Hand-over note after the visit to the packing-line customer

They sell end-of-line packing equipment from a catalogue to food and household-goods plants. Their buyers stack cartons by hand and can't find the people. They want a six-axis palletizing robot arm with its own stand and a suction gripper. One version, 1,000 a year. Plant fitters install and repair it.

What it must do:
- Carry 180 kg at the tool face, with the load's centre up to 250 mm out from it. Some buyers will fit heavier tools of their own.
- Reach 2,701 mm from the upright axis to the wrist centre.
- With our gripper, lift cartons of 810 x 800 x 315 mm and 25 kg. It sets the top one of a 2.0 m stack, centred 1.8 m from the upright axis.
- Serve pallets on every side, and swing half a turn at full load in 2.5 s.
- Return to the same spot within 0.5 mm.
- If the control fails at full speed, the swing must still be caught mechanically.

What it must fit:
- Tools bolt on with twelve M12 screws on the 125 mm circle of ISO 9409-1.
- 400 V three-phase, through the customer's own control cabinet, and 6 bar air.
- A patch of floor 1.1 m square, including the supply sockets.
- A fork truck with forks of 140 x 60 mm moves the whole set, which may weigh 1,700 kg at most.
- Dusty halls that are hosed down, up to 45 °C: IP65.

Price: the middle of the market. Buyers compare prices, but a stopped line costs them more.

We build handling machinery. Our shop can't grind gear teeth, and this volume won't pay for press tools or injection moulds.

## Design

I start with the stack, because it sets the height of the shoulder. The gripper hangs 549 mm below the tool face, and that face is 215 mm below the wrist centre. To set a carton whose top is at 2,000 mm, the wrist must stand at 2,764 mm. I choose a link arm of 1,150 mm and a forearm of 1,220 mm with its axis 115 mm above the elbow, so the elbow is 1,225 mm from the wrist. With the shoulder 645 mm above the floor, such an arm gets only 1.40 m out at that height. I could lengthen it by some 200 mm, but every joint would then carry the load further out. A 700 mm pedestal is only a steel weldment. It lifts the shoulder to 1,345 mm, and the wrist then gets 2.23 m out.

The shoulder stands 330 mm ahead of the upright axis, and the link arm stops 5° above level. The reach is then 330 + 1,150 cos 5° + 1,225 = 2,701 mm.

**Holding the arm up**

At full stretch the load alone asks 180 x 9.81 x 2.84 m = 5,000 N m of A2, the shoulder. The arm's own weight brings that to an estimated 10,900 N m. A 30 N m servo through a 201:1 cycloidal reducer gives 30 x 201 x 0.82 = 4,940 N m, and the reducer is rated 4,900. Without help I would need a 66 N m motor and a reducer of more than twice the rating. A counterweight 0.5 m behind the shoulder would weigh 6,800 / (9.81 x 0.5) = 1,390 kg, which breaks the mass limit.

So an oil and nitrogen cylinder pulls on a 260 mm lever of the link arm. Its bore is 60 and its rod 40, which leaves 1,571 mm². At 171 bar it pulls 26.9 kN, or about 6,800 N m at the lever's real angle. A2 keeps some 4,100 N m. The price is paid at the other end of the travel. With the link arm leaning right back and the load held forward, the cylinder works against the motor, and A2 sees an estimated 5,400 N m. The controller therefore closes A2's brake once the arm has stood still for 5 s. That brake, rated 30 N m, has 5,400 / 201 = 27 N m to hold. With the balancer at 55 °C the cylinder pulls 12% more, and A2 sees up to 6,050 N m. That would be 30 N m at the brake, but the reducer's friction helps to hold and leaves it 6,050 x 0.82 / 201 = 25 N m. A reducer at rest may bear 2.5 times its rating.

The elbow, A3, carries 180 x 9.81 x 1.69 m = 2,980 N m of load and an estimated 4,600 N m in all. It takes the same motor and reducer as A2.

**Turning more than once round**

A1, the upright axis, turns ±185°, so no pallet place lies in a gap. The leads climb through its middle in a tube of 80 mm bore; the bundle is 60 mm across. That needs a hollow reducer with its motor beside it. A pinion of 18 teeth drives a wheel of 82 ahead of the 41:1 reducer, about 186:1 in all. Peak torque is 80 x 186 x 0.82 = 12,200 N m. With full load stretched out I estimate 3,600 kg m², so the arm reaches 120°/s in 0.62 s, and half a turn takes 1.5 + 0.62 = 2.1 s.

The gears' play is 0.12 mm on a radius of 123. Divided by 41, that is 0.06 mm at full reach. Case-hardening would distort a wheel of 252 mm and call for grinding, which we can't do. I use quenched and tempered 42CrMo4, hob the teeth to size, and only nitride them afterwards.

A fixed peg can't limit 370° of travel. Instead a dog on the reducer's case pushes a slider along a rod, and 1.5° past the limit the slider meets a steel crush tube. A runaway carries 3,600 x 2.09² / 2 = 8 kJ. The tube, 50 x 3.5 x 125 mm, folds at about 6 x 300 x 3.5 x √(46.5 x 3.5) = 80 kN. Over 88 mm that takes 7.1 kJ, and the slider's friction brings it to about 8. This is the lowest of the usual formulas, and it leaves nothing over for a motor that still drives, so the cabinet must cut its power as well. A failed control may not do that, and at peak torque, with the rod 281 mm from the axis, the motor adds 12,200 x 0.088 / 0.281 = 3,800 J. So the tube must be made stronger, to take some 12 kJ by this same formula, with only 2 mm to grow under the passing dog and 1.5 round the slider's hub; its wall and steel, and what the dog, the rod and its posts then bear, have to be worked out. 12 kJ over 88 mm means some 136 kN, which the dog pushes 35 mm above the rod's middle. The tube is renewed after a hit. A2, A3 and A5 turn less far and get polyurethane buffers.

**A wrist without its motors**

With the load's centre 465 mm from the A5 axis, A4 and A5 must hold 180 x 9.81 x 0.465 = 820 N m, plus a little for the hand itself. Motors of 9.5 N m through 119:1, 137:1 and 121:1 give about 930 N m on A4 and 940 on A6; A5 is held to its reducer's rating of 1,000.

Two such motors at the wrist would be simple, but 16 kg moved 1.5 m forward costs A3 235 N m, and the wrist grows thick. I put those of A4 and A5 behind the elbow, on tubes of 32 x 1.5 mm that run through the forearm, and A6's inside the forearm. Spur gears, mitre gears and a 25 mm toothed belt in each cheek of the fork carry the motion on. It costs many small parts, and the controller must allow for the coupling of the three axes. The mitre gears are bought ground. Our own wrist spurs are hobbed and case-hardened, with only their bores ground.

**Making a thousand**

Patterns and core boxes pay at this number. Base, column, link arm, fork and swing housing are ductile iron. The forearm is A356-T6, because it is the largest piece that hangs beyond the elbow. Walls are 17 mm in the column, 14 in the link arm and 10 in the forearm, with about 1.6° of draft and 3 mm of stock on machined faces. The two belt covers share one gravity die. Brackets are cut by laser and folded, flat covers only cut. The black sleeve behind the wrist is thermoformed, since an injection mould wouldn't pay. Motors, reducers, bearings and seals are bought, and every drive is centred by a pilot and held by a ring of screws.

**Lines and gripper**

The harness goes from the hollow A1 over the column, through the link arm and across the forearm. The tool's air and signal lines lie in a 66 mm hose above the forearm. A spring draws it back after the wrist has pulled out up to 350 mm. Its bend behind the elbow has a radius of 132 mm, two hose diameters, so it needs conduit sold for that radius. The length at the wrist wears first and comes off at a slit collar.

The gripper is built of T-slot profile. Its 24 cups cover 708 x 774 mm of the carton. At 0.6 bar of vacuum each pulls about 118 N, 2.8 kN together against a carton of 245 N. The number is there to spread the pull over the lid.

**Putting it together**

The A1 reducer, cable tube and base go under the column on the bench. That set is bolted to the pedestal, followed by the A1 motor and stop, the A2 drive, link arm and forearm. The wrist is built and its belts tensioned aside. It then slides into the forearm, and sixteen M8 screws hold it, so fitters can change it whole. Harness, balancer, oil, zeroing, gripper and hose come last.

**What the brief gets**

- 180 kg, any tool included, centre 250 mm out: not shown. A3's 4,600 of 4,900 N m and A4's 820 plus the hand of 930 leave under a tenth on estimated weights, which must be worked out; the reducers' own bearings are to be tested. A lasting hold with the link arm leaning back and the load held forward, up to 5,400 N m against 4,900 rated, and 6,050 with the balancer at 55 °C: not shown. When hot, the 30 N m brake has a margin only through the reducer's friction, so A2 needs a stronger one.
- Reach: met, 2,701 mm.
- Stack: met, up to 2.23 m out at that height against 1.8. Carton: 2.8 kN of pull against 245 N, but leakage through the board and the lid's strength are to be tested.
- All sides: met, ±185°. Half a turn in 2.5 s: 2.1 by calculation, but open until the motor's maker confirms 80 N m up to 3,730 rpm; 7 kW at 30 N m means 2,230.
- 0.5 mm: to be tested; the A1 gears take 0.06 of it.
- Runaway: missed by calculation if the motor still drives; otherwise the tube takes 7.1 of the 8 kJ and leaves the rest to a guessed friction. The stronger tube must be designed, then tested. The folding force is known only within a factor of two, and the rest of the stop and the reducers' bearings need inspection after a hit.
- Tool face: met, twelve M12 on 125 mm; the 63 mm pilot is to be checked against ISO 9409-1. 400 V: met by all six motors. 6 bar air: the ejectors' draw through the 12 mm line has to be worked out.
- Floor: met. The foot is 960 mm square, and the sockets reach 497 mm from the axis, of 550.
- Forks: met; the pedestal's tubes are 158 x 88 mm clear, for 140 x 60. Mass: met by estimate, 1,510 kg of 1,700.
- IP65: to be tested. Heat: to be tested; I estimate 211 bar in the balancer at 55 °C, and its accumulators are rated 250.
- Installation and repair by plant fitters: to be tested. Price: not costed, which must be done before release.

Some limits stay open. The controller must keep the wrist off the column where ranges combine badly, keep A5 above about −113° with this gripper, and hold A4 and A6 well inside ±350° while the hose is on. We have yet to ask whether the customer's cabinet can do this, time A2's brake and cut A1's power. The 216 mm pilot between wrist plate and gear housing needs closer turning than our routine, and our lathes have yet to prove they can hold it. Some hole mouths and cored rims must be deburred by hand.

The model that follows still has the weak crush tube and A2's 30 N m brake. No robot should be released before both are changed.

design.py (build123d, millimetres) builds the pieces and their assembly, and ends with product, the parts list, where each made piece names the folder of its shop programs. Part 1 of 6:

FILE: design.py
"""Six-axis palletizing robot, 2,701 mm reach and 180 kg payload, on its pedestal and with its suction gripper."""

import math
from bisect import bisect
from collections import namedtuple
from contextlib import contextmanager
from functools import cache
from itertools import accumulate
from types import SimpleNamespace as Sizes

from build123d import *


def ring(circle, count, first=0):
    """Points evenly spaced on a bolt circle."""
    return [polar(circle / 2, first + 360 * k / count) for k in range(count)]


def polar(radius, degrees):
    return radius * math.cos(math.radians(degrees)), radius * math.sin(math.radians(degrees))


def corners(x, y):
    return [(x, y), (-x, y), (-x, -y), (x, -y)]


def rectangle(x0, x1, y0, y1):
    return [(x0, y0), (x1, y0), (x1, y1), (x0, y1)]


def Turned(outside, inside=(), start=0, edge=0.5, grooves=(), threads=()):
    """A turned piece: steps (diameter, z at which the step ends), grooves (diameter, root, from, to) and threads (diameter, pitch, from, to)."""
    return Sizes(outside=outside, inside=inside, start=start, edge=edge, grooves=grooves, threads=threads, end=outside[-1][1])


def is_male(t, d):
    """Whether a turned piece has its thread of diameter d on the outside."""
    return any(size == d for size, _ in t.outside)


def clip_groove(clip, z, way=1):
    """The groove of a circlip that bears at z, and lies on the side way of it."""
    return clip.d, clip.root, *sorted((z, z + way * (clip.thick + 0.1)))


# ---------------------------------------------------------------- axes
PEDESTAL_HEIGHT = 700
A2_HEIGHT, A2_OFFSET, LINK_LENGTH, ARM_OFFSET, ARM_LENGTH, FLANGE_OFFSET = 645, 330, 1150, 115, 1220, 215
POSE = {"A1": 90, "A2": -100, "A3": 120, "A4": 0, "A5": 70, "A6": 0}
RANGE = {"A1": (-185, 185), "A2": (-140, -5), "A3": (-120, 168), "A4": (-350, 350), "A5": (-125, 125), "A6": (-350, 350)}
SPEED = {"A1": 120, "A2": 111, "A3": 119, "A4": 179, "A5": 173, "A6": 242}
PAYLOAD_KG, ROBOT_KG = 180, 1093

# ---------------------------------------------------------------- fits and standards
SLIP, TIGHT, WARM = 0.04, 0.03, 0.015  # off a pilot; on a pressed hub's shaft; on the shaft of a keyed hub that slides on at 150 C and shrinks tight
SEATED, HOUSED = 0.011, 0.005  # on a bearing's shaft (k5); off its housing (K6); the bearings' C3 clearance takes both
GRIPPED = 0.025  # off a bearing's housing of aluminium (N6), which is warmed to take it and stays tight to 80 C; those bearings have C4 clearance
ROOMY, CORD, GROOVE = 0.025, 2, 3.2  # on a milled seat for a pilot (H7); the cord of a static O-ring; off its groove's diameter
EDGE_BREAK = 0.5  # on cut edges that a hand meets
STOCK, DRAFT = 3, math.tan(math.radians(1.6))
PITCH = {3: 0.5, 4: 0.7, 5: 0.8, 6: 1, 8: 1.25, 10: 1.5, 12: 1.75, 16: 2, 24: 3}
CLEAR = {3: 3.4, 4: 4.5, 5: 5.5, 6: 6.6, 8: 9, 10: 11, 12: 13.5, 16: 17.5, 24: 25}
HEADS = {3: (5.5, 2.5), 4: (7, 3), 5: (8.5, 4), 6: (10, 5), 8: (13, 6), 10: (16, 8), 12: (18, 10), 16: (24, 14)}  # ISO 4762: head, key
COUNTERSUNK = {3: (6.72, 2), 4: (8.96, 2.5), 5: (11.2, 3)}  # ISO 10642: head, key
BEARINGS = {6002: (15, 32, 9), 6003: (17, 35, 10), 6806: (30, 42, 7), 6807: (35, 47, 7), 6822: (110, 140, 16), 6830: (150, 190, 20)}
Key = namedtuple("Key", "width height length sunk")  # DIN 6885 A
SHORT_KEY, SMALL_KEY, LONG_KEY, LARGE_KEY = Key(5, 5, 12, 3), Key(5, 5, 14, 3), Key(5, 5, 25, 3), Key(8, 7, 25, 4)
Clip = namedtuple("Clip", "d root thick back")  # DIN 471 on a shaft, DIN 472 in a bore
CLIPS = {"Pinion circlip": Clip(16, 15.2, 1, 19.6), "Shaft circlip": Clip(17, 16.2, 1, 20.8), "Tube circlip": Clip(32, 30.3, 1.5, 37.5), "Bore circlip": Clip(35, 37, 1.5, 30.2)}
END_WASHER = Sizes(d=20, thick=3.5, screw=(5, 16), tapped=14)  # it clamps hub, shims and bearing against the shaft's shoulder
SHORT = 0.5  # a shaft's end and steps stay so far short of what is clamped
SPLINE = Sizes(module=0.8, teeth=19, d=16.8, length=24, neck=12.8, run_out=14, pilot=0)
MAIN_SPLINE = Sizes(module=1.25, teeth=20, d=27.5, length=22, neck=21.5, run_out=14, pilot=8)  # 12 MPa on half its flanks at the peak torque
MAIN_PILOT = 28
TOOLING_HOLE, OIL_THREAD = 8, (10, 1)  # the castings are screwed to the machine table through these

# ---------------------------------------------------------------- bought drives: z = 0 is the mounting face, the output lies toward +z
Bolts = namedtuple("Bolts", "circle count size first", defaults=[0])


def Reducer(**sizes):
    """A two-stage cycloidal reducer, with the levels of its layers and its ratio from sun to carrier."""
    r = Sizes(**sizes)
    r.hold = -r.spigot + r.gear_width + 3
    r.discs = r.hold + r.bearing_width
    r.shaft = r.discs + 2 * r.disc_width + 2
    r.rim = r.shaft + r.bearing_width + r.seal_width + 2
    r.length = r.rim + r.proud
    r.journal = r.bearing - 2 * r.section
    r.crank_circle = r.module * (r.sun + r.planet)
    r.ratio = 1 + r.pins * r.planet / r.sun
    return r


A1_GEAR = Reducer(flange=460, pilot=400, spigot=10, thick=42, case=Bolts(428, 18, 16, 10), output=358, carrier=Bolts(300, 12, 16, 15), proud=12, bearing=380, section=16, gear_width=16, bearing_width=18, disc_width=20, seal_width=12, pins=52, pin=9, throw=2.2, module=2.5, sun=56, planet=43, window=66, bore=90, kg=105, rated=4900)
ARM_GEAR = Reducer(flange=330, pilot=284, spigot=25, thick=30, case=Bolts(306, 16, 12, 11.25), output=242, carrier=Bolts(200, 12, 16, 15), proud=12, bearing=264, section=16, gear_width=14, bearing_width=20, disc_width=22, seal_width=12, pins=40, pin=8, throw=1.9, module=2, sun=12, planet=60, window=56, bore=0, kg=57, rated=4900)  # A2 and A3
A4_GEAR = Reducer(flange=220, pilot=188, spigot=12, thick=16, case=Bolts(204, 16, 8, 11.25), output=160, carrier=Bolts(100, 12, 10, 15), proud=6, bearing=174, section=10, gear_width=8, bearing_width=12, disc_width=14, seal_width=7, pins=60, pin=4, throw=0.9, module=1, sun=55, planet=44, window=28, bore=45, kg=18, rated=1000)
HAND_GEAR = Reducer(flange=190, pilot=160, spigot=12, thick=14, case=Bolts(175, 12, 8, 15), output=136, carrier=Bolts(92, 12, 10, 15), proud=6, bearing=148, section=9, gear_width=8, bearing_width=10, disc_width=10, seal_width=7, pins=30, pin=6, throw=1.4, module=1, sun=15, planet=60, window=24, bore=0, kg=9, rated=1000)  # A5 and A6
FACE_SEAL = 120  # the O-ring in the carrier's face of the wrist's reducers
SCALLOP, EFFICIENCY = 32, 0.82
PLUG, MAIN_PLUG = Sizes(thread=(20, 1.5), depth=7, d=26, rise=18, reach=48), Sizes(thread=(32, 1.5), depth=7, d=44, rise=27, reach=66)  # M23 and M40
MAIN_MOTOR = Sizes(square=190, across=250, pilot=180, spigot=5, flange=18, bolts=Bolts(215, 4, 12, 45), body=180, barrel=168, cap=100, levels=(-205, -298, -320), stator=(156, 96), shaft=40, spline=MAIN_SPLINE, socket=45, draw_screw=10, bearing=(80, 18), plugs=((0, -230, MAIN_PLUG), (0, -272, PLUG)), kg=26, rated=30, peak=80)
WRIST_MOTOR = Sizes(square=110, across=148, pilot=95, spigot=4, flange=12, bolts=Bolts(130, 4, 8, 45), body=108, barrel=102, cap=70, levels=(-128, -200, -215), stator=(94, 56), shaft=25, spline=SPLINE, socket=38, bearing=(47, 12), plugs=((-20, -164, PLUG), (20, -164, PLUG)), kg=8, rated=9.5, peak=26)

# ---------------------------------------------------------------- base
BASE_SQUARE, BASE_CORNER, BASE_EDGE, BASE_PLATE, BASE_SEAT = 754, 215, 2, 28, 38
BASE_BOLTS = corners(330, 190) + corners(190, 330)
BASE_PINS, BASE_PIN = [(-340, 0), (345, 0)], Sizes(d=20, tight=TIGHT, shank=28, head=22, edge=2, land=3.5, across=15)  # one round and one flatted, with p6 shanks; the base slips over their heads
BASE_DRAINS = ring(200, 6, 30)
COLUMN_FOOT = 356
BASE_TOP, BASE_CEILING = COLUMN_FOOT - A1_GEAR.length + 8, 215
BASE_NECK = [(26, -285, 318, -300, 300, 2.4), (47, -243, 274, -258, 258, 2.3), (81, -205, 248, -222, 222, 2.1), (122, -197, 230, -207, 207, 2), (206, -193, 206, -199, 199, 2), (BASE_TOP + STOCK, -191, 200, -196, 196, 2)]
BASE_ROOM = [(-40, -262, 292, -276, 276, 2.4), (0, -266, 296, -280, 280, 2.4), (34, -226, 258, -241, 241, 2.3), (76, -187, 230, -204, 204, 2.1), (122, -179, 211, -189, 189, 2), (BASE_CEILING - STOCK, -174, 186, -180, 180, 2)]
BASE_RIBS = (270, 305, 55)
# The base has a boss at each corner for the frames that take a truck's forks; two of the frames stay on.
FORK_FRAME = Sizes(x=285, y=232, boss=84, thick=10, radius=20, foot=70, leg=75, middle=122, width=84, corner=8, hole=CLEAR[12], foot_holes=[], leg_holes=[], screws=[(48, -20), (48, 20)], frame=(240, 130), window=(176, 74))
FORK_FRAME_BOSSES, FORK_FRAME_TURNS = corners(FORK_FRAME.x, FORK_FRAME.y + 40), (0, 180)
TUNNEL = Sizes(width=196, height=165, centre=88, opening=(128, 92), corner=20, grip=300)  # cable way to the connector box
# A1 turns more than once round, so its dog pushes a slider along a rod until that meets a crush tube, 1.5 degrees past either limit.
# The tube takes an overrun by folding, and is then renewed. The rod is pinned to both posts of the bridge, so that they share the blow.
STOP_DOG = Sizes(level=263, thick=15, reach=300, nose=44, root=56, rim=254, back=246, wrap=45, lands=(-40, 40), fingers=(-30, -10, 10, 30), tips=212)  # every free land of the case is tapped for a further dog
A1_STOP = Sizes(y=281, thick=50, track=96, seat=168, floor=208, relief=8, level=236, top=261, post=25, rod=30, pin=10, travel=68, slider=60, hub=40, finger=24, screws=(-78, -26, 26, 78), sunk=17)
CRUSH_TUBE = Sizes(d=50, wall=3.5, length=125, ring=5, rings=(22, 117))  # two rubber rings centre it on the rod, clear of the slider's hub
STOP_GAP = A1_STOP.travel + A1_STOP.finger / 2 + CRUSH_TUBE.length
STOP_ROD = Turned([(A1_STOP.rod - SLIP, STOP_GAP + A1_STOP.post)], start=-STOP_GAP - A1_STOP.post, edge=1)
STOP_PINS, STOP_PIN_TIGHT, STOP_PIN_PLAY = [way * (STOP_GAP + A1_STOP.post / 2) for way in (-1, 1)], 0.02, 0.3  # they are tight in the posts (p6) and have play in the rod

# ---------------------------------------------------------------- column: x, y and the height above the base face
COLUMN_DRUM = [(0, COLUMN_FOOT - STOCK / 2, 0), (460, COLUMN_FOOT - STOCK / 2, 0), (470, 380, 40), (470, 408, 18), (428, 422, 12), (420, 468, 14), (0, 476, 0)]  # diameter, height, radius
COLUMN_BULGE, COLUMN_BULGE_AT = [(0, 363, 0), (380, 372, 5), (380, 406, 18), (340, 426, 14), (0, 436, 0)], (22, -61)
COLUMN_SHOULDER = [(376, -218, 186, -214, 120, 2, 0), (402, -244, 178, -224, 110, 2.1, 0), (437, -321, 168, -234, 90, 2.6, 0), (487, -420, 142, -242, 68, 3.2, 0), (560, -483, 98, -246, 62, 3.8, 0), (645, -504, 32, -246, 62, 4, 0), (750, -482, -108, -242, 58, 4, 0), (800, -443, -186, -234, 54, 3.6, 0), (828, -400, -240, -214, 48, 3.2, 0), (843, -350, -304, -176, 36, 3, 0)]
COLUMN_TAIL = [(-98, 425, 677, -203), (70, 426, 668, -196), (208, 440, 661, -172), (332, 477, 655, -138), (447, 514, 650, -104)]  # x, underside, deck, near side
TAIL_TIP = [(480, 531, 646, -94), (505, 553, 634, -84), (519, 574, 618, -72)]
TAIL_FAR, COLUMN_WALL = 128, 17
TAIL_ROOM = [(350, 500), (468, 540), (502, 576), (502, 614), (486, 626), (350, 634)]  # it keeps the wall even round the tip
COLUMN_WINDOW = [(-459, 667), (-439, 745), (-391, 792), (-326, 807), (-253, 788), (-197, 731), (-154, 648), (-126, 556), (-150, 517), (-246, 504), (-351, 510), (-424, 550), (-452, 606)]
TAIL_POCKET, TAIL_POCKET_FLOOR = [(384, 627), (492, 627), (503, 585), (480, 550), (436, 540)], -58
COLUMN_BOSSES, COLUMN_BOSS_FACE = [(x, h) for x in (-88, 17) for h in (455, 560)], -250  # M16 for an extra load
COLUMN_RIBS = Sizes(width=36, faces=(-204, -186), top=572)  # inside the wall, they feed the upper bosses from the deck
COLUMN_LUG = [(-400, 400), (-240, 402), (-274, 453), (-376, 457)]  # it carries a buffer for each end of A2
LIFTING_POINT = Sizes(at=(325, -98, 649), d=36)  # an M16 for an eyebolt, shut by a screw
TAIL_COVER = Sizes(d=64, thick=4, bolts=Bolts(48, 4, 5, 45), hole=25)
BUFFERS = {"Buffer": Sizes(d=50, height=40, stud=10, level=172), "Elbow buffer": Sizes(d=40, height=40, stud=8, level=146), "Wrist buffer": Sizes(d=30, height=15, stud=8, level=0)}  # A2, A3 and A5
COLUMN_WELL = (-76, 270, 108)  # open deck round the A1 motor and the harness: from x, to x, half width
DECK, GEAR_CEILING, A2_SEAT, A2_MOTOR_SEAT, A3_SEAT, CONVERTER_PAD = 480, 450, 85, 30, 106, (390, 12, 660)
COLUMN_OIL, A2_OIL = corners(24, 86), corners(30, 116)
# The A1 gears are finish-hobbed after their quench and then only nitrided, so that they keep their form. Their flanks bear 1,000 MPa, and see 790 at the peak torque.
A1_SPUR = Sizes(module=3, pinion=18, wheel=82, level=414, width=30, backlash=0.06, hub=120)  # the pair's play is 0.06 at full reach
A1_SPLINE_PLAY = 0.18  # off the teeth of the pinion's spline: its pilot centres it, and its draw screw clamps it to the rotor
A1_MOTOR_X = A1_SPUR.module * (A1_SPUR.pinion + A1_SPUR.wheel) / 2
A1_NECK = [DECK - MAIN_MOTOR.spigot + MAIN_SPLINE.pilot + run for run in (0, MAIN_SPLINE.run_out)]
A1_PINION = Turned([(A1_SPUR.module * (A1_SPUR.pinion + 2), A1_SPUR.level + A1_SPUR.width + 1), (39, DECK - MAIN_MOTOR.spigot), (MAIN_PILOT - SLIP / 2, A1_NECK[0]), (MAIN_SPLINE.d, A1_NECK[1] + MAIN_SPLINE.length)], [(CLEAR[10], A1_NECK[1] + MAIN_SPLINE.length)], start=A1_SPUR.level - 1, grooves=[(MAIN_SPLINE.d, MAIN_SPLINE.neck, *A1_NECK)])
A1_WHEEL = Turned([(A1_SPUR.module * (A1_SPUR.wheel + 2), A1_SPUR.level + A1_SPUR.width)], [(A1_SPUR.hub, A1_SPUR.level + A1_SPUR.width)], start=A1_SPUR.level)
INPUT_SEAL, TUBE_SEAL, SHAFT_SEAL, CENTRE_SEAL = (30, 52, 10), (85, 110, 10), (20, 30, 5), (19, 35, 7)
CABLE_TUBE = Turned([(98, BASE_TOP - 8), (A1_GEAR.bore + 3 * TIGHT, 290), (TUBE_SEAL[0], DECK + 12)], [(80, DECK + 12)], start=BASE_TOP - 15.9, grooves=[(A1_GEAR.bore, A1_GEAR.bore - GROOVE, 262, 265)])

# ---------------------------------------------------------------- link arm: x from A2 to A3, y backward, z away from the arm's plane
LINK_PARTING, LINK_WALL, LINK_RIDGE = 236, 14, 40
LINK_BEAM = [(40, -178, 160, 134, 304), (170, -171, 148, 134, 308), (310, -161, 142, 136, 310), (506, -143, 137, 138, 308), (680, -120, 135, 141, 302), (810, -108, 135, 146, 298), (960, -120, 140, 156, 294), (1110, -146, 152, 168, 290)]
LINK_HUBS = [Sizes(x=0, d=384, skirt=334, inner=120, outer=318, gauge=(190, 70, 150), seat=A2_SEAT + ARM_GEAR.length), Sizes(x=LINK_LENGTH, d=340, skirt=302, inner=162, outer=304, gauge=(169, -110, 184), seat=A3_SEAT + ARM_GEAR.length)]
LINK_FLANGE, LINK_MOUTH, LINK_COVER = 26, 238, Sizes(d=280, thick=3, bolts=Bolts(260, 6, 6), hole=76)
LINK_BROW, LINK_TOOLING = (112, -10), ring(96, 4, 45)
LINK_BROW_ROOM = [(0, 141, 0), (260, 141, 8), (276, 186, 0), (0, 186, 0)]  # the core hollows the brow: diameter, height, radius
LINK_LUG, LINK_REAR_LUG = [(52, -170), (76, -232), (102, -220), (118, -148)], [(150, -40), (242, -14), (242, 33), (150, 35)]  # they meet A2's buffers; the second lies along the lever
LINK_ELBOW_LUG = rectangle(LINK_LENGTH - 260, LINK_LENGTH - 204, -73, 73)  # it meets A3's buffers
LINK_LUG_ROOM, LINK_LUG_FLOOR = rectangle(LINK_LENGTH - 245, LINK_LENGTH - 219, -57, 57), 141  # the core hollows that lug
GROMMET = Sizes(neck=28, grip=20, shift=6)

# ---------------------------------------------------------------- balancer, behind the column's tail
# Oil pulls on the rod side, against 2 l of nitrogen: 133 bar with the link arm upright, 171 bar and 6,800 N m at full reach,
# 189 bar after a fast move, and 211 bar then at 55 C. The piston has stroke left for 6.5 degrees after the link arm meets its buffer.
LEVER, LEVER_ANGLE, LEVER_FACES, TAIL_PIVOT = 260, 94, (206, 260), (455, 590)
LEVER_WEB = [(150, -95), (LEVER + 10, -30), (LEVER + 10, 30), (150, 34)]
EYE_BEARING, EYE_FLAT, ROD_THREAD = (30, 55, 34), 47, (24, 2)  # NNF 5006
PIVOT_PIN, PIVOT_WASHER = Turned([(32 - SLIP / 2, 0), (60, 4), (38, 8), (EYE_BEARING[0] - SLIP / 2, 8 + EYE_BEARING[2])], [(CLEAR[16], 8 + EYE_BEARING[2])], start=-24), (17, 45, 6)
BALANCER_Y = LEVER_FACES[1] + PIVOT_PIN.end - EYE_BEARING[2] / 2
ROD_END = Turned([(100, EYE_BEARING[2] / 2)], [(50, -EYE_BEARING[2] / 2), (EYE_BEARING[1] - WARM, EYE_BEARING[2] / 2)], start=-20)
# Head and eyes are screwed home. The barrel is then turned in its bottom, half a turn either way at most, until the accumulators hang clear of the column, and the slotted nut locks it.
BARREL = Turned([(75, 109), (80, 378), (76, 410), (70 - 2 * SLIP, 420)], [(60, 420)], start=65, edge=1.5, grooves=[(75, 72, 104, 109), (76, 73, 378, 383), (70, 70 - GROOVE, 413, 416)], threads=[(75, 2, 65, 104), (76, 2, 410, 383)])
BARREL_FLOOR, BARREL_NUT = BARREL.start - 1, Sizes(thread=(75, 2), d=98, height=13, slot=(8, 3.5))  # KM 15
BARREL_BOTTOM = Turned([(24, EYE_FLAT), (92, 88)], [(0, 61), (CLEAR[24], BARREL_FLOOR), (75, 88)], start=28.5, edge=1, grooves=[(24, 21, 43, EYE_FLAT), (75, 76, BARREL_FLOOR + 0.3, 69)], threads=[(*ROD_THREAD, 28.5, 43), (*BARREL_NUT.thread, 88, 69)])
ROD_SEALS = [("Rod guide band", (40, 45, 436, 445.7)), ("Rod step seal", (40, 51, 448.5, 452.7)), ("Rod seal", (40, 48, 456, 462.3)), ("Wiper", (40, 48, 466, 470))]  # housings of ISO 10766, 7425, 5597 and 6195
PISTON_SEALS = [("Piston step seal", (60, 49, 434, 438.2)), ("Piston seal", (60, 50, 441.5, 447.8)), ("Piston guide band", (60, 55, 426, 431.6)), ("Piston guide band", (60, 55, 450.5, 456.1))]
BARREL_HEAD = Turned([(124, 473)], [(76, 411), (70, 420), (50, 433), (40.4, 473)], start=384, edge=1, grooves=[(76, 77, 406, 410.7), *((40.4, *groove[1:]) for _, groove in ROD_SEALS)], threads=[(76, 2, 384, 406)])
PISTON_ROD = Turned([(24, EYE_FLAT), (40 - SLIP, 423), (24, 458)], start=28.5, edge=1.5, grooves=[(24, 21, 423, 428), (24, 21, 43, EYE_FLAT)], threads=[(*ROD_THREAD, 28.5, 43), (*ROD_THREAD, 458, 428)])
PISTON = Turned([(59.6, 459)], [(26, 428), (24, 459)], start=423, edge=1, grooves=[groove for _, groove in PISTON_SEALS], threads=[(*ROD_THREAD, 459, 428)])
PORT, BREATHER = Sizes(z=426.5, thread=(18, 1.5), flat=58.5, spot=42, angles=(0, 90, 180), clocked=-20), Sizes(z=56, inlet=24)  # ports of ISO 9974-1
ACCUMULATOR = Sizes(d=150, neck=22, length=140)

# ---------------------------------------------------------------- forearm: x from A3 toward the wrist, y up, z toward the link arm
ARM_REAR, ARM_FRONT, ARM_D, ARM_WAIST, ARM_BORE, ARM_WALL = -175, 810, 252, 216, 198, 10
ARM_BODY = [(ARM_REAR - STOCK, 106, 235, -121, 121, 6, 0), (-120, 70, 244, -122, 122, 5, 0), (-24, 12, 250, -122, 122, 4, 0), (109, -14, 251, -122, 122, 3.4, 0), (277, -20, 239, -122, 122, 2.7, 0), (432, -17, 235, -122, 122, 2.3, 0), (672, -8, 238, -123, 123, 2, 0)]
ARM_HUB, ARM_RIM, ARM_SCOOP, A3_MOTOR_SEAT, A3_ROOM, A3_WEB = 342, 306, 278, -40, 222, (61, 76)
ARM_PORT, ARM_PORT_D, ARM_PORT_FACE = (365, 120), 84, 123  # the harness crosses the forearm here
ARM_POSTS, ARM_POST_TOP = (-70, 245), 290
ARM_PADS, ARM_PAD_FACE = [(-100, 186), (-60, 186), (205, 55), (290, 55)], -128
ELBOW_TOOLING = ring(130, 4, 45)
ARM_LUG, ARM_LUG_ANGLE = [(231, -27), (276, -58), (276, 58), (231, 27)], sum(RANGE["A3"]) / 2  # it carries a buffer for each end of A3
WRIST_BOLTS, WRIST_DOWEL = [polar(118, side + a) for side in (0, 180) for a in (-41, -30, -19, -8, 8, 19, 30, 41)], (0, 117)
PLATE_SCREWS, PLATE_SCREWS_SUNK = corners(*polar(117, 70)), 7  # they keep the gearbox shut while the wrist is off the arm
SHAFT_CENTRES = 80
SHAFTS = [polar(SHAFT_CENTRES, a) for a in (-45, 45)]  # A4 and A5: above the A4 axis, one on either side
SHAFT_WAYS = [(46, ARM_REAR + 30, 600), (42, 600, ARM_FRONT - 4)]  # diameter, from and to of the core round each long shaft
REAR_TOOLING = [(x + u, y + math.copysign(1, y) * v) for x, y in SHAFTS for u, v in (polar(28, a) for a in (245, 285, 325))]  # the motors cover them
ELBOW_FLANGE = Turned([(A3_ROOM - SLIP, 0), (266, 26)], [(40, 10), (INPUT_SEAL[1], 20), (MAIN_MOTOR.pilot, 26)], start=-8, edge=1, grooves=[(A3_ROOM, A3_ROOM - GROOVE, -6, -3)])
ELBOW_BOLTS, ELBOW_OIL = [polar(122, side + a) for side in range(0, 360, 90) for a in (-18, 18)], [(0, 103), (0, -103)]

# ---------------------------------------------------------------- wrist drive: z along A4, measured from A3
FORK_REAR, MITRE_X, CHEEK, CHEEK_GAP = -250, -180, 124, 96
A4_OUTPUT = ARM_LENGTH + FORK_REAR - A4_GEAR.length
CENTRE_BEARING = (809, 819)  # it locates the A6 shaft both ways: each of its rings lies between a shoulder and a circlip
WRIST_PLATE = Turned([(192, ARM_FRONT - 5), (204 - 4 * SLIP, ARM_FRONT), (ARM_D, 830), (216 - SLIP, 838)], [(WRIST_MOTOR.pilot, ARM_FRONT - 6), (35 - GRIPPED, CENTRE_BEARING[1]), (30, 822), (CENTRE_SEAL[1], 830.5), (42 + SLIP / 4, 838)], start=ARM_FRONT - 11, edge=0.8, grooves=[(216, 216 - GROOVE, 832.5, 835.5), clip_groove(CLIPS["Bore circlip"], CENTRE_BEARING[0], -1)])
# The fork's mitre gears share the A4 reducer's oil, which fills and drains their room through the bearing disc; the spur gears have their own two plugs.
GEAR_HOUSING = Turned([(ARM_D, A4_OUTPUT + 4), (218, A4_OUTPUT + 22)], [(216, A4_OUTPUT - 15), (60, A4_OUTPUT), (A4_GEAR.output, A4_OUTPUT + 4), (A4_GEAR.pilot + 2, A4_OUTPUT + 22)], start=830, edge=0.8)
HOUSING_FLOOR, HOUSING_FACE, HOUSING_OIL = GEAR_HOUSING.inside[0][1], GEAR_HOUSING.outside[0][1], Sizes(z=865, angles=(60, 240))
WRIST_SPUR = Sizes(module=2, pinion=23, idler=21, wheels={"A4": 57, "A5": 26}, levels={"A4": 858, "A5": 839}, width=15, backlash=0.06)
A4_KEY, PINION_LENGTH = Key(5, 4, 12, 2), WRIST_SPUR.levels["A4"] + WRIST_SPUR.width - WRIST_SPUR.levels["A5"]
PINION_END = WRIST_SPUR.levels["A5"] + PINION_LENGTH


def Spur(teeth, bore, key=None, hub=()):
    outside = [(WRIST_SPUR.module * (teeth + 2), WRIST_SPUR.width), *hub]
    return Sizes(teeth=teeth, bore=bore, key=key, blank=Turned(outside, [(bore, outside[-1][1])]))


SPURS = {
    "A4 wheel": Spur(WRIST_SPUR.wheels["A4"], 43, A4_KEY),
    "A5 wheel": Spur(WRIST_SPUR.wheels["A5"], 32, SMALL_KEY),
    "Idler gear": Spur(WRIST_SPUR.idler, 23 - WARM),
    "Wrist pinion": Spur(WRIST_SPUR.pinion, 16, LONG_KEY, [(28, PINION_LENGTH)]),
}
IDLER_RADIUS, IDLER_REACH = (WRIST_SPUR.module * (WRIST_SPUR.idler + teeth) / 2 for teeth in (WRIST_SPUR.wheels["A5"], WRIST_SPUR.pinion))
IDLER = polar(IDLER_RADIUS, 45 + math.degrees(math.acos((SHAFT_CENTRES**2 + IDLER_RADIUS**2 - IDLER_REACH**2) / (2 * SHAFT_CENTRES * IDLER_RADIUS))))
IDLER_SEAT, IDLER_GRIP = 15, 0.05  # the aluminium plate is warmed to take the stud, and stays tight on it to 80 C
IDLER_STUD = Turned([(IDLER_SEAT + IDLER_GRIP, WRIST_PLATE.end), (17, 854.2), (28, 857)], start=WRIST_PLATE.end - 18, edge=0.4)
BELT = Sizes(pitch=5, width=25, thick=2.2, teeth=36, pulley=30, flange=1.5, pitch_line=1.14, level=129)  # 545-5M-25, one in each cheek
ROLLER = Sizes(d=40, at=(-58, 31), throw=4, height=29, seat=19)  # as drawn the belt is taut; its eccentric takes up or lets out 2 of the belt's length
ROLLER_SCREW = (ROLLER.at[0] - ROLLER.throw, ROLLER.at[1])
ROLLER_PLATE = Sizes(thick=6, outline=[(-135, -30), (-100, -30), (-42, 28), (-52, 45), (-70, 45), (-80, 30), (-135, 30)])
SHAFT_TUBE = Sizes(d=32, wall=1.5, start=ARM_REAR + 45, end=WRIST_PLATE.start - 10)
STUB_SPIGOT = SHAFT_TUBE.d - 2 * SHAFT_TUBE.wall - SLIP


def Splined(start, steps, grooves=()):
    """A shaft that begins with the motor's spline and a neck for the hob."""
    neck = (start + SPLINE.length, start + SPLINE.length + SPLINE.run_out)
    return Turned([(SPLINE.d, neck[1]), *steps], start=start, edge=0.4, grooves=[(SPLINE.d, SPLINE.neck, *neck), *grooves])


REAR_STUB = Splined(ARM_REAR - 20, [(20, SHAFT_TUBE.start - 8), (SHAFT_TUBE.d, SHAFT_TUBE.start), (STUB_SPIGOT, SHAFT_TUBE.start + 20)])
FRONT_STUB = Turned([(STUB_SPIGOT, SHAFT_TUBE.end), (SHAFT_TUBE.d, SHAFT_TUBE.end + 8), (SHAFT_SEAL[0] - SLIP, 828), (17 + SEATED, WRIST_SPUR.levels["A5"] - SHORT), (16 + WARM, HOUSING_FLOOR), (15 + SEATED, HOUSING_FLOOR + BEARINGS[6002][2])], start=SHAFT_TUBE.end - 20, grooves=[clip_groove(CLIPS["Pinion circlip"], PINION_END)])
LARGE_MITRE = Sizes(module=2.5, teeth=30, face=12, front=31, back=47, boss=46, hub=44)
TUBE_MITRE = Sizes(**vars(LARGE_MITRE) | {"front": 35, "hub": 42})  # its face is sunk for the circlip
SMALL_MITRE = Sizes(module=2.5, teeth=20, face=11, front=14, back=30, boss=24, hub=30)
APEX = ARM_LENGTH + MITRE_X
SHIMS = {"Shim ring": (17, 24, 1), "Mitre shim": (17, 24, 2), "Centre shim": (15, 21, 0.5), "Tube shim": (32, 40, 1)}  # those behind the mitre gears are chosen to set each pair's play
SLEEVES = {"Spacer sleeve": (17, 20, 16), "Seal sleeve": (17, 20, 20)}
BEARING_DISC, OIL_WAYS = Turned([(92 + 2 * TIGHT, 992)], [(44, 985), (47 - HOUSED, 992)], start=983), Sizes(d=8, at=ring(76, 8))
RETAINERS = {"Bearing retainer": Sizes(d=56, hole=31, thick=3, bolts=Bolts(46, 4, 3, 45)), "Disc retainer": Sizes(d=66, hole=44, thick=3, bolts=Bolts(56, 4, 3, 22.5))}
TUBE_END = APEX - TUBE_MITRE.front + 4.2
A5_TUBE = Turned([(30 + SEATED, 838), (32 + WARM, WRIST_SPUR.levels["A5"] + WRIST_SPUR.width), (35, 982.5), (38, BEARING_DISC.inside[0][1]), (35 + SEATED, BEARING_DISC.end), (32 + WARM, TUBE_END)], [(22, APEX - 44.5), (23 - WARM, TUBE_END)], start=831, edge=0.4, grooves=[clip_groove(CLIPS["Tube circlip"], APEX - TUBE_MITRE.front)])
A6_SHAFT = Splined(WRIST_PLATE.start - 31, [(17 + SEATED, CENTRE_BEARING[1]), (CENTRE_SEAL[0] - SLIP, A5_TUBE.start), (20, A5_TUBE.inside[0][1] - 1.5), (17, APEX - SMALL_MITRE.back - SHIMS["Centre shim"][2]), (15 + WARM, APEX - SMALL_MITRE.front - SHORT)], [clip_groove(CLIPS["Shaft circlip"], CENTRE_BEARING[0], -1)])

# ---------------------------------------------------------------- fork and swing housing: x through the wrist centre, z along A5
FORK_HUB, FORK_BAR, FORK_BOSS = 216, 104, 117
FORK_BLEND = 100  # this radius leads the wrist's torque from each hub ring into its bar
FORK_NECK = [(FORK_REAR + 12, -97, 97, -97, 97, 2, 0), (-222, -92, 92, -100, 100, 2.1, 0), (-198, -74, 74, -106, 106, 2.6, 0), (-160, -50, 50, -110, 110, 3, 0)]
FORK_THROAT = [(140, -130), (140, 130), (-222, 130), (-133, 16), (-133, -16), (-222, -130)]  # room for the nose to 3 degrees past both ends of A5's range
FORK_LUG, FORK_LUG_ANGLE = rectangle(165, 205, 110, 140), RANGE["A5"][1] + 1  # the nose meets a buffer on it
FORK_OIL, FORK_TOOLING = corners(64, 27), [(x - 116, y) for x, y in corners(8, 9)]  # the tooling holes are then tapped for the roller plates
COVER = Sizes(flange=6, height=42, wall=5, inset=13, pad=47, screws=[polar(102, a) for a in (-110, -40, 40, 110)] + [(-145, 46), (-145, -46)], rear_screws=[(-212, 33), (-212, -33)])  # the rear screws go into the cartridge
A5_SEAT, SWING_SIDE, SWING_HUB, SWING_ROOM, SWING_NOSE = 97, -68, 158, 116, FLANGE_OFFSET - 18 - HAND_GEAR.length
SWING_FACE = A5_SEAT - HAND_GEAR.length
SWING_BODY = [(10, -74, 74, -60, 40, 5, 0), (60, -83, 83, -62, 42, 4, 0), (116, -92, 92, -64, 48, 2.6, 0)]
SWING_TOOLING = ring(44, 4, 45)
NOSE_OIL, NOSE_OIL_LEVEL = [(85, -30), (85, 30)], -60
NOSE_BEARING, CAP_BEARING = (68, 78), (115, 125)  # of the hand reducers' input shafts, each under a retainer
CROSS_BEARINGS, SUPPORT_BEARING_AT = (48, CHEEK - 10), 74
CARTRIDGE_BORE, TRUNNION_BORE = ([(35 - tight, CROSS_BEARINGS[0] + 10), (26, CROSS_BEARINGS[1] - 8), (SHAFT_SEAL[1], CROSS_BEARINGS[1]), (35 - tight, CHEEK)] for tight in (HOUSED, GRIPPED))
CARTRIDGE, PULLER_THREADS = Turned([(80 - SLIP / 2, 112), (102, CHEEK)], CARTRIDGE_BORE, start=CROSS_BEARINGS[0], grooves=[(80, 80 - GROOVE, 104, 107)]), ring(58, 2, 90)
TRUNNION = Turned([(52, 58), (SWING_ROOM - SLIP - ROOMY, -SWING_SIDE), (150 + SEATED, SUPPORT_BEARING_AT + 20), (158, 108), (56, CHEEK)], TRUNNION_BORE, start=CROSS_BEARINGS[0], grooves=[(SWING_ROOM, SWING_ROOM - GROOVE, 61, 64)])
CARTRIDGE_BOLTS, TRUNNION_BOLTS = Bolts(90, 4, 4), Bolts(134, 6, 6)  # the notch pin of A5 lies midway between two of the trunnion's screws
PULLEY_HUB = Sizes(d=22, start=CAP_BEARING[1], end=BELT.level + BELT.pulley - END_WASHER.thick)
# The end screws clamp both inner rings of a cross shaft, so that a housing shoulder takes the thrust either way.
A5_CROSS, A6_CROSS = (Turned([(15 + WARM, m.back + SHORT), (17 + SEATED, CROSS_BEARINGS[0] + 10), (SHAFT_SEAL[0] - SLIP, CROSS_BEARINGS[1]), (17 + SEATED, PULLEY_HUB.start - SHORT), (15 + WARM, PULLEY_HUB.end - SHORT)], start=m.front + SHORT, edge=0.4) for m in (LARGE_MITRE, SMALL_MITRE))
A5_CAP = Turned([(190, A5_SEAT + 18), (56, CAP_BEARING[1])], [(HAND_GEAR.pilot, A5_SEAT + 12.5), (SHAFT_SEAL[1], CAP_BEARING[0]), (35 - GRIPPED, CAP_BEARING[1])], start=A5_SEAT)
NOSE_RING = Turned([(190, HAND_GEAR.rim + 14)], [(HAND_GEAR.pilot + 0.2, HAND_GEAR.rim), (162, HAND_GEAR.rim + 14)], start=HAND_GEAR.thick, edge=0.8)
TOOL_FLANGE = Turned([(160, 0)], [(HAND_GEAR.output, -18), (50, -8), (63, 0)], start=-22, edge=0.8)
TOOL_BOLTS, TOOL_DOWELS = Bolts(125, 12, 12), ring(125, 2, 15)
KEYS = {  # seat, place and key, for each shaft
    "front stub": [(16, WRIST_SPUR.levels["A5"] + PINION_LENGTH / 2, LONG_KEY)],
    "A5 tube": [(32, APEX - (TUBE_MITRE.front + TUBE_MITRE.back) / 2, SHORT_KEY), (32, WRIST_SPUR.levels["A5"] + WRIST_SPUR.width / 2, SMALL_KEY)],
    "A6 shaft": [(15, APEX - SMALL_MITRE.front - 8, SMALL_KEY)],
    "A5 cross shaft": [(15, LARGE_MITRE.front + 8, SMALL_KEY), (15, (PULLEY_HUB.start + PULLEY_HUB.end) / 2, LONG_KEY)],
    "A6 cross shaft": [(15, SMALL_MITRE.front + 8, SMALL_KEY), (15, (PULLEY_HUB.start + PULLEY_HUB.end) / 2, LONG_KEY)],
}
A3_MOTOR_FACE = A3_MOTOR_SEAT - ELBOW_FLANGE.end
A4_WHEEL_END = ARM_LENGTH + FORK_REAR - WRIST_SPUR.levels["A4"]
INPUTS = {  # the reducers' input shafts, from their mounting faces
    "A1": Turned([(BEARINGS[6822][0] + SEATED, COLUMN_FOOT - GEAR_CEILING), (A1_SPUR.hub + TIGHT, COLUMN_FOOT - A1_SPUR.level), (128, -9)], start=COLUMN_FOOT - GEAR_CEILING - 15),
    **{axis: Turned([(MAIN_SPLINE.d, z + MAIN_MOTOR.spigot - MAIN_SPLINE.pilot), (MAIN_PILOT - SLIP, z + 5.5), (30, -24.5)], start=z - 35) for axis, z in (("A2", A2_MOTOR_SEAT - A2_SEAT), ("A3", A3_MOTOR_FACE - A3_SEAT))},
    "A4": Turned([(A4_GEAR.bore - 2 * SLIP, A4_WHEEL_END - WRIST_SPUR.width), (43 + TIGHT, A4_WHEEL_END)]),
    "A5": Turned([(15 - SLIP / 2, A5_SEAT - PULLEY_HUB.start + SHORT), (17 + SEATED, A5_SEAT - CAP_BEARING[0]), (SHAFT_SEAL[0] - SLIP, -12.5), (17, -11.5)], start=A5_SEAT - PULLEY_HUB.end + SHORT),  # its pulley slides on over the key, and the end screw clamps it
    "A6": Turned([(15 + WARM, SMALL_MITRE.back + SHORT - SWING_NOSE), (17 + SEATED, NOSE_BEARING[1] - SWING_NOSE), (20, -13.5), (17, -11.5)], start=SMALL_MITRE.front + SHORT - SWING_NOSE),
}
INPUT_KEYS = {  # seat, place and key
    "A1": (A1_SPUR.hub, COLUMN_FOOT - A1_SPUR.level - A1_SPUR.width / 2, LARGE_KEY),
    "A4": (43, A4_WHEEL_END - WRIST_SPUR.width / 2, A4_KEY),
    "A5": (15, A5_SEAT - KEYS["A5 cross shaft"][1][1], LONG_KEY),
    "A6": (15, KEYS["A6 cross shaft"][0][1] - SWING_NOSE, SMALL_KEY),
}
INPUT_BORES = {"A1": 96, "A4": 37}
SLEEVE = [(-545, -125, 125, -125, 125, 2, 0), (-450, -133, 133, -136, 136, 2.1, 0), (-330, -133, 133, -160, 160, 2.4, 0), (-238, -133, 133, -180, 180, 3, 0), (-205, -106, 106, -180, 180, 4, 0), (-170, -70, 70, -180, 180, 6, 0)]
SLEEVE_WALL, SLEEVE_SCREWS = 3, [(-199, 10), (-199, -10)]
SLEEVE_NOTCH = Sizes(d=80, depth=23, at=[(-180, -95), (-180, 95)])  # round the A5 buffers
SLIDE_RING = Sizes(x=-518, d=240, bore=ARM_WAIST + 4, flat=119, thick=12, screw=7)  # ties the sleeve's halves and rides on the forearm's waist

# ---------------------------------------------------------------- electrical boxes and small fittings
# The extruded ways for the boxes' M5 screws stray by 1.2 across the corners, and have room for that.
BOX = Sizes(length=170, width=130, height=88, wall=4, post=15, way=7, lid=4, screws=corners(77, 57), gland=(25, 1.5), leads=ring(11, 4, 45), entries=[(-28, 58), (28, 58)], sockets=[(-5, 48), (50, 48)])
BOARD = Sizes(length=136, width=96, thick=1.6, holes=corners(62, 42), spacer=10, plugs=[(x, y) for y in (-38, 38) for x in (-36, -4, 28)], supply=(54, 0), service=[(-5, 3), (50, -25)])
PANEL = Sizes(rows=(-40, 40), window=corners(54, 17.5), screws=corners(65, 16), latches=57)  # cut-outs for two housings of size 24 B, with 23 between their latches
WALL_SOCKETS = [("Panel socket", -1, 22), ("Air inlet", 1, 0), ("Panel socket", -1, -22)]  # data, air and tool bus: the connector box's end wall, and the place along it
GAUGE_THREAD, EARTH_STUD = (8, 1), (80, 350)
ZERO_TAB = Sizes(land=-60, sunk=2, start=-24, end=46, width=40, thick=10, screws=[(-15, -11), (-15, 11)], dowels=[(3, -11), (3, 11)], gauge=34.5)  # on the far side of the A1 case
DIAMOND_PIN = Sizes(d=8, tight=0, shank=10, head=10, edge=0.5, land=1.6, across=6)  # the tab's second pin, with the lands of DIN 6321 C; it takes up 0.1 either way in the holes' distance
DRAIN_LAND, NOTCH_PIN, LONG_NOTCH_PIN = -120, (6, 6), (8, 24)
NOTCHES = {"A1": 205, "A2": ARM_GEAR.pilot / 2, "A3": ARM_GEAR.pilot / 2, "A4": A4_GEAR.pilot / 2, "A5": TRUNNION.outside[3][0] / 2, "A6": TOOL_FLANGE.outside[0][0] / 2}  # the radius of each axis' V notch
GAUGES = {"A4": (GEAR_HOUSING.outside[1][0] / 2, 90, A4_OUTPUT + 14), "A5": (109, 90, -103), "A6": (NOSE_RING.outside[0][0] / 2, 90, HAND_GEAR.rim + 8)}  # radius, angle and z
HARNESS = list(zip((15, 6, 9, 6, 9, 6, 9, 6, 12, 9, 6), [(14 * i, 7 * j) for i in (0, -1, 1, 2, -2) for j in (1, -1)] + [(0, -18)]))  # diameter and lane: power and resolver of A3 to A6, air, tool bus, earth
RISING = list(zip((15, 15, 15, 9, 9, 9, 6, 12, 9), [(17 * i, 17 * j) for j in (0, 1, -1) for i in (1, -1, 0)]))  # the same through A1: six motors, data, air, tool bus

CROSSING = Sizes(x=270, z=835, rise=18, stud=(130, 600))  # the harness passes behind the link arm's sweep and over the balancer's
HARNESS_SLEEVE = 72  # corrugated, over the harness from the column to the forearm
# With the split bush out of the far port, this loop pays out 280 of A6's leads; the wrist takes 160 of them when it is drawn far enough to reach the plugs.
SERVICE_LOOP = Sizes(x=440, z=235, radius=46, pitch=28)
HARNESS_BRACKET = Sizes(thick=5, radius=5, foot=66, leg=230, width=104, corner=5, hole=CLEAR[6], foot_holes=[(50, -43), (50, 43)], leg_holes=[(-30, 205), (30, 205)])

# ---------------------------------------------------------------- hose package, in the forearm's frame
HOSE = Sizes(d=66, bore=56, far=(380, 0), near=(254, -232), start=-50, turn=-360, end=590)
GUIDE = Sizes(d=100, wall=6, start=-58, end=560, clamps=(-5, 510), screws=548)  # it has a bush in each end; at full draw the hose's bend stays 117 behind the rear one
GUIDE_BUSH = Turned([(GUIDE.d - 2 * GUIDE.wall - 1, GUIDE.end), (GUIDE.d, GUIDE.end + 10)], [(70, GUIDE.end + 10)], start=GUIDE.end - 30, edge=2)
HOSE_SPRING = Sizes(wire=5.5, d=85, fitted=530, free=590, coils=22)
RAIL = Sizes(start=-95, end=545, width=60, thick=10)
CLAMP_SCREWS = ring(40, 4)
BRACKET = Sizes(thick=5, radius=5, foot=62, leg=90, width=64, corner=5, hole=CLEAR[8], foot_holes=[(32, -20), (32, 20)], leg_holes=[(y, z) for z in (32, 68) for y in (-20, 20)])
ELBOW_BRACKET = Sizes(**vars(BRACKET) | {"foot": 134, "leg": 40, "foot_holes": [(104, -20), (104, 20)], "leg_holes": [(-20, 23), (20, 23)]})
HOSE_RINGS = [(742, 322, -28), (841, 288, -114), (925, 245, -198), (1003, 197, -234), (1100, 140, -238), (1200, 90, -238)]
HOSE_AIMS = [(650, 360, 0), (1385, -18, -150)]  # where the first and the last ring point
WEAR_RING, HOSE_COLLAR = Sizes(d=100, half=24, edge=13, screw=(5, 20), seat=(41, 9)), Sizes(d=86, half=14, edge=1, screw=(4, 16), seat=(38, 7))
MEDIA_PLATE = Sizes(start=165, end=400, middle=18, width=116, thick=6, units=(215, 345), screw=30)

# ---------------------------------------------------------------- gripper: from the middle of the flange face, z up
ADAPTER = Turned([(63 - SLIP, 0), (150, 18), (104, 95), (60 - 0.2, 100)], [(40, 100)], start=-6, edge=0.8)
ADAPTER_BOLTS = Bolts(80, 6, 10)
TOWER = Sizes(length=260, width=370, thick=12, top=-95, bottom=-310, screws=(-150, 0, 150), bracket=(-105, -150), fittings=[(-110, -166), (-110, -250)], stud=(16, 1.5))
PROFILE = Sizes(side=40, slot=8.4, lip=4, floor=12, room=20, core=6.8)  # 8 mm T-slot profile
BEAM_WASHER = (8.4, 23, 4)
BEAM_LENGTH, BEAM_Y, CROSS_LENGTH, CROSS_X, CUP_RAIL_LENGTH, CUP_RAIL_HEIGHT, CUP_RAIL_Y = 960, 90, 720, 285, 790, 60, (-310, -125, 125, 310)
CUP_HOLDER = Sizes(length=230, leg=50, wall=5, x=235, cups=(-92, 0, 92), screws=(-46, 46), out=30, thread=(12, 1))
END_PLATE = Sizes(length=220, height=110, thick=6)
RAIL_CAP = 4
UNITS = {"Air valve": (74, 70, 50, 30, 2), "Signal coupler": (74, 70, 50, 30, 3), "Valve terminal": (166, 60, 125, 75, 8), "Vacuum manifold": (130, 38, 36, 58, 4), "Distance sensor": (100, 44, 30, 43, 1)}  # length, width, height, screw, slices
NUTS = {"Socket nut": (PLUG.thread, 24, 6), "Gland nut": (BOX.gland, 30, 6), "Stud nut": (TOWER.stud, 24, 8), "Stem nut": (CUP_HOLDER.thread, 18, 7)}  # thread, across flats, height
CUP_LIP, CARTON = -549, (810, 800, 315)
CUP = Sizes(height=48, thread=(10, 1), tapped=10, stud=8)  # the rubber is vulcanised round a flanged insert, which screws onto the stem

# ---------------------------------------------------------------- pedestal
PEDESTAL = Sizes(top=780, top_thick=32, seat=900, tooling=corners(355, 355), body=764, wall=8, foot=960, foot_thick=20, band=56, anchors=corners(435, 300) + corners(300, 435))
FORK_TUBE = Sizes(x=230, width=170, height=100, wall=6, radius=10)


# ================================================================ frames
def frame(origin, z, x):
    return Plane(origin, x_dir=x, z_dir=z)


X, Y, Z = Vector(1, 0, 0), Vector(0, 1, 0), Vector(0, 0, 1)
FLIP = Rot(180, 0, 0)
UPRIGHT = frame((0, 0, 0), Y, Z)  # for lofts that rise: rows are (height, x, x, y, y)
ALONG = frame((0, 0, 0), X, Y)  # z along a limb
A4_AXIS = frame((0, ARM_OFFSET, 0), X, Y)
A2_AXIS = frame((-A2_OFFSET, 0, A2_HEIGHT), Y, X)
PIVOT_AXIS = frame((TAIL_PIVOT[0], 0, TAIL_PIVOT[1]), Y, X)
BOX_FACE = frame((0, BASE_SQUARE / 2, TUNNEL.centre), Y, X)
ARM_LUG_AT, LEVER_AT = (Plane.XY.rotated((0, 0, angle)) for angle in (ARM_LUG_ANGLE, LEVER_ANGLE))
FORK_LUGS_AT = [frame((0, 0, 0), Z * way, (*polar(1, way * FORK_LUG_ANGLE), 0)) for way in (1, -1)]
STOP_PLANE = frame((0, A1_STOP.y + A1_STOP.thick / 2, 0), -Y, X)
TAIL_COVER_FACE = frame((TAIL_PIVOT[0], TAIL_POCKET_FLOOR, TAIL_PIVOT[1]), -Y, X)
HARNESS_SHELF = frame((CROSSING.x, TAIL_FAR, CROSSING.z - CROSSING.rise), -Z, Y)
COLUMN_EARTH = frame((CROSSING.stud[0], TAIL_FAR, CROSSING.stud[1]), Y, X)
LINK_EARTH = frame((HARNESS[-1][1][1], 0, LINK_HUBS[0].seat + LINK_FLANGE - 2), Z, X)


def up(z, x=0, y=0, on=Plane.XY):
    """A face at height z that looks along +z."""
    return frame(on.from_local_coords((x, y, z)), on.z_dir, on.x_dir)


def down(z, x=0, y=0, on=Plane.XY):
    """A face at height z that looks along -z."""
    return frame(on.from_local_coords((x, y, z)), -on.z_dir, on.x_dir)


def radial(radius, angle, z):
    """A face on a cylinder about Z that looks outward."""
    return frame((*polar(radius, angle), z), (*polar(1, angle), 0), Z)


def land(angle, sunk=0):
    """A face between two scallops of the A1 case, level with the stop dog."""
    return radial(A1_GEAR.flange / 2 - sunk, angle, COLUMN_FOOT - STOP_DOG.level - STOP_DOG.thick / 2)


def spots(bolts):
    return ring(bolts.circle, bolts.count, bolts.first)


# ================================================================ sketches and plain features
def outline(points, plane=Plane.XY, radius=0):
    with BuildSketch(plane) as sketch:
        turning = sum(a[0] * b[1] - a[1] * b[0] for a, b in zip(points, [*points[1:], points[0]]))
        Polygon(*(points if turning > 0 else points[::-1]), align=None)
        if radius:
            fillet(sketch.vertices(), radius)
    return sketch.sketch


def spun(profile, plane=Plane.XY):
    """The solid that a profile of (diameter, z) sweeps about the plane's z."""
    wire = Wire.make_polygon([plane.from_local_coords((d / 2, 0, z)) for d, z in profile])
    return Solid.revolve(Face(wire), 360, Axis(plane.origin, plane.z_dir))


def turn(profile, plane=Plane.XY, mode=Mode.ADD):
    half = outline([(d / 2, z) for d, z in profile], frame(plane.origin, -plane.y_dir, plane.x_dir))
    revolve(half, Axis(plane.origin, plane.z_dir), mode=mode)


def disc(d, z0, z1, points=((0, 0),), plane=Plane.XY, mode=Mode.ADD):
    with BuildSketch(plane.offset(z0)) as sketch:
        with Locations(*points):
            Circle(d / 2)
    extrude(sketch.sketch, z1 - z0, dir=plane.z_dir, mode=mode)


def pierce(d, z0, z1, points=((0, 0),), plane=Plane.XY):
    disc(d, z0, z1, points, plane, Mode.SUBTRACT)


def block(x0, x1, y0, y1, z0, z1, radius=0, plane=Plane.XY, mode=Mode.ADD):
    extrude(outline([(x0, y0), (x1, y0), (x1, y1), (x0, y1)], plane.offset(z0), radius), z1 - z0, dir=plane.z_dir, mode=mode)


def hexagon(across, z0, z1, mode=Mode.ADD):
    extrude(outline(ring(across / math.cos(math.pi / 6), 6), up(z0)), z1 - z0, dir=Z, mode=mode)


def contour(steps, start, edge, side):
    """The (diameter, z) points along stepped diameters, every proud corner chamfered. side: 1 outside, -1 inside."""
    points = []
    for k, (d, end) in enumerate(steps):
        begin = steps[k - 1][1] if k else start
        before, after = (min(edge, max(side * (d - steps[j][0]) / 4, 0)) if 0 <= j < len(steps) else edge for j in (k - 1, k + 1))
        points += [(d - 2 * side * before, begin), (d, begin + before)] if before and d else [(d, begin)]
        points += [(d, end - after), (d - 2 * side * after, end)] if after and d else [(d, end)]
    return points


def lathe(t):
    """Revolves a turned piece and cuts its grooves."""
    inside = contour(t.inside, t.start, t.edge, -1) if t.inside else [(0, t.start), (0, t.end)]
    turn(contour(t.outside, t.start, t.edge, 1) + inside[::-1])
    for d, root, z0, z1 in t.grooves:
        mouth = d + math.copysign(0.2, d - root)
        turn([(root, z0), (mouth, z0), (mouth, z1), (root, z1)], mode=Mode.SUBTRACT)


# ================================================================ machined features: each is cut, and listed by name in the feature tree
FEATURES = []


def machined(kind, name, plane, points, profile, **sizes):
    FEATURES.append(Sizes(kind=kind, name=name, plane=plane, points=list(points), **sizes))
    add([spun(profile, up(0, x, y, plane)) for x, y in points], mode=Mode.SUBTRACT)


def face(name, plane, d, cored=0, above=STOCK + 1, points=((0, 0),)):
    """A round face; inside the diameter cored the blank is already lower."""
    machined("face", name, plane, points, [(0, 0), (d, 0), (d, above), (0, above)], d=d, cored=cored, above=above, depth=0)


def seat(name, plane, d, depth, cored=0, lead=0.8, above=0.0, points=((0, 0),)):
    """A finished bore with a flat floor and a lead-in."""
    mouth = [(d, -lead), (d + 2 * lead, 0)] if lead else [(d, above)]
    machined("seat", name, plane, points, [(0, -depth), (d, -depth), *mouth, (0, above)], d=d, cored=cored, above=above, depth=depth, lead=lead)


def spigot(name, plane, d, depth, across, root=1):
    """A round spigot with a radius at its root; the blank round it is cut away, out to the diameter across."""
    machined("spigot", name, plane, [(0, 0)], [(d, -depth), (across, -depth), (across, 1), (d, 1)], d=d, depth=depth, above=1, root=root)
    fillet(edges().filter_by(GeomType.CIRCLE).sort_by_distance(plane.offset(-depth).origin)[0], root)


def drilled(name, plane, points, d, depth, above=0.0, ream=False, through=True, point=0.0):
    machined("ream" if ream else "drill", name, plane, points, [(0, -depth - point), (d, -depth), (d, above), (0, above)], d=d, depth=depth, above=above, through=through)


def countersunk(name, plane, points, size, depth):
    d, head = CLEAR[size], COUNTERSUNK[size][0]
    machined("drill", name, plane, points, [(0, -depth), (d, -depth), (d, (d - head) / 2), (head, 0), (0, 0)], d=d, depth=depth, above=0, through=True, countersink=head)


def tapped(name, plane, points, size, depth, above=0.0, through=False, spare=3):
    """Threads at their major diameter; a blind one has spare pitches of core hole under it."""
    d, pitch = size if isinstance(size, tuple) else (size, PITCH[size])
    floor = [(0, -depth)] if through else [(0, -depth - spare * pitch), (d - pitch, -depth - spare * pitch), (d - pitch, -depth)]
    machined("tap", name, plane, points, [*floor, (d, -depth), (d, above), (0, above)], d=d, pitch=pitch, depth=depth, above=above, through=through, spare=spare)


def skim(name, plane, length, width, above=STOCK + 1):
    """A flat that the cutter runs right across."""
    FEATURES.append(Sizes(kind="skim", name=name, plane=plane, points=[(0, 0)], length=length, width=width, above=above, depth=0))
    block(-length / 2, length / 2, -width / 2, width / 2, 0, above, plane=plane, mode=Mode.SUBTRACT)


def pocket(name, plane, size, radius, above=STOCK + 1):
    """A square face between walls; the cutter leaves its radius in the corners."""
    FEATURES.append(Sizes(kind="pocket", name=name, plane=plane, points=[(0, 0)], length=size, width=size, radius=radius, above=above, depth=0))
    block(-size / 2, size / 2, -size / 2, size / 2, 0, above, radius, plane, Mode.SUBTRACT)
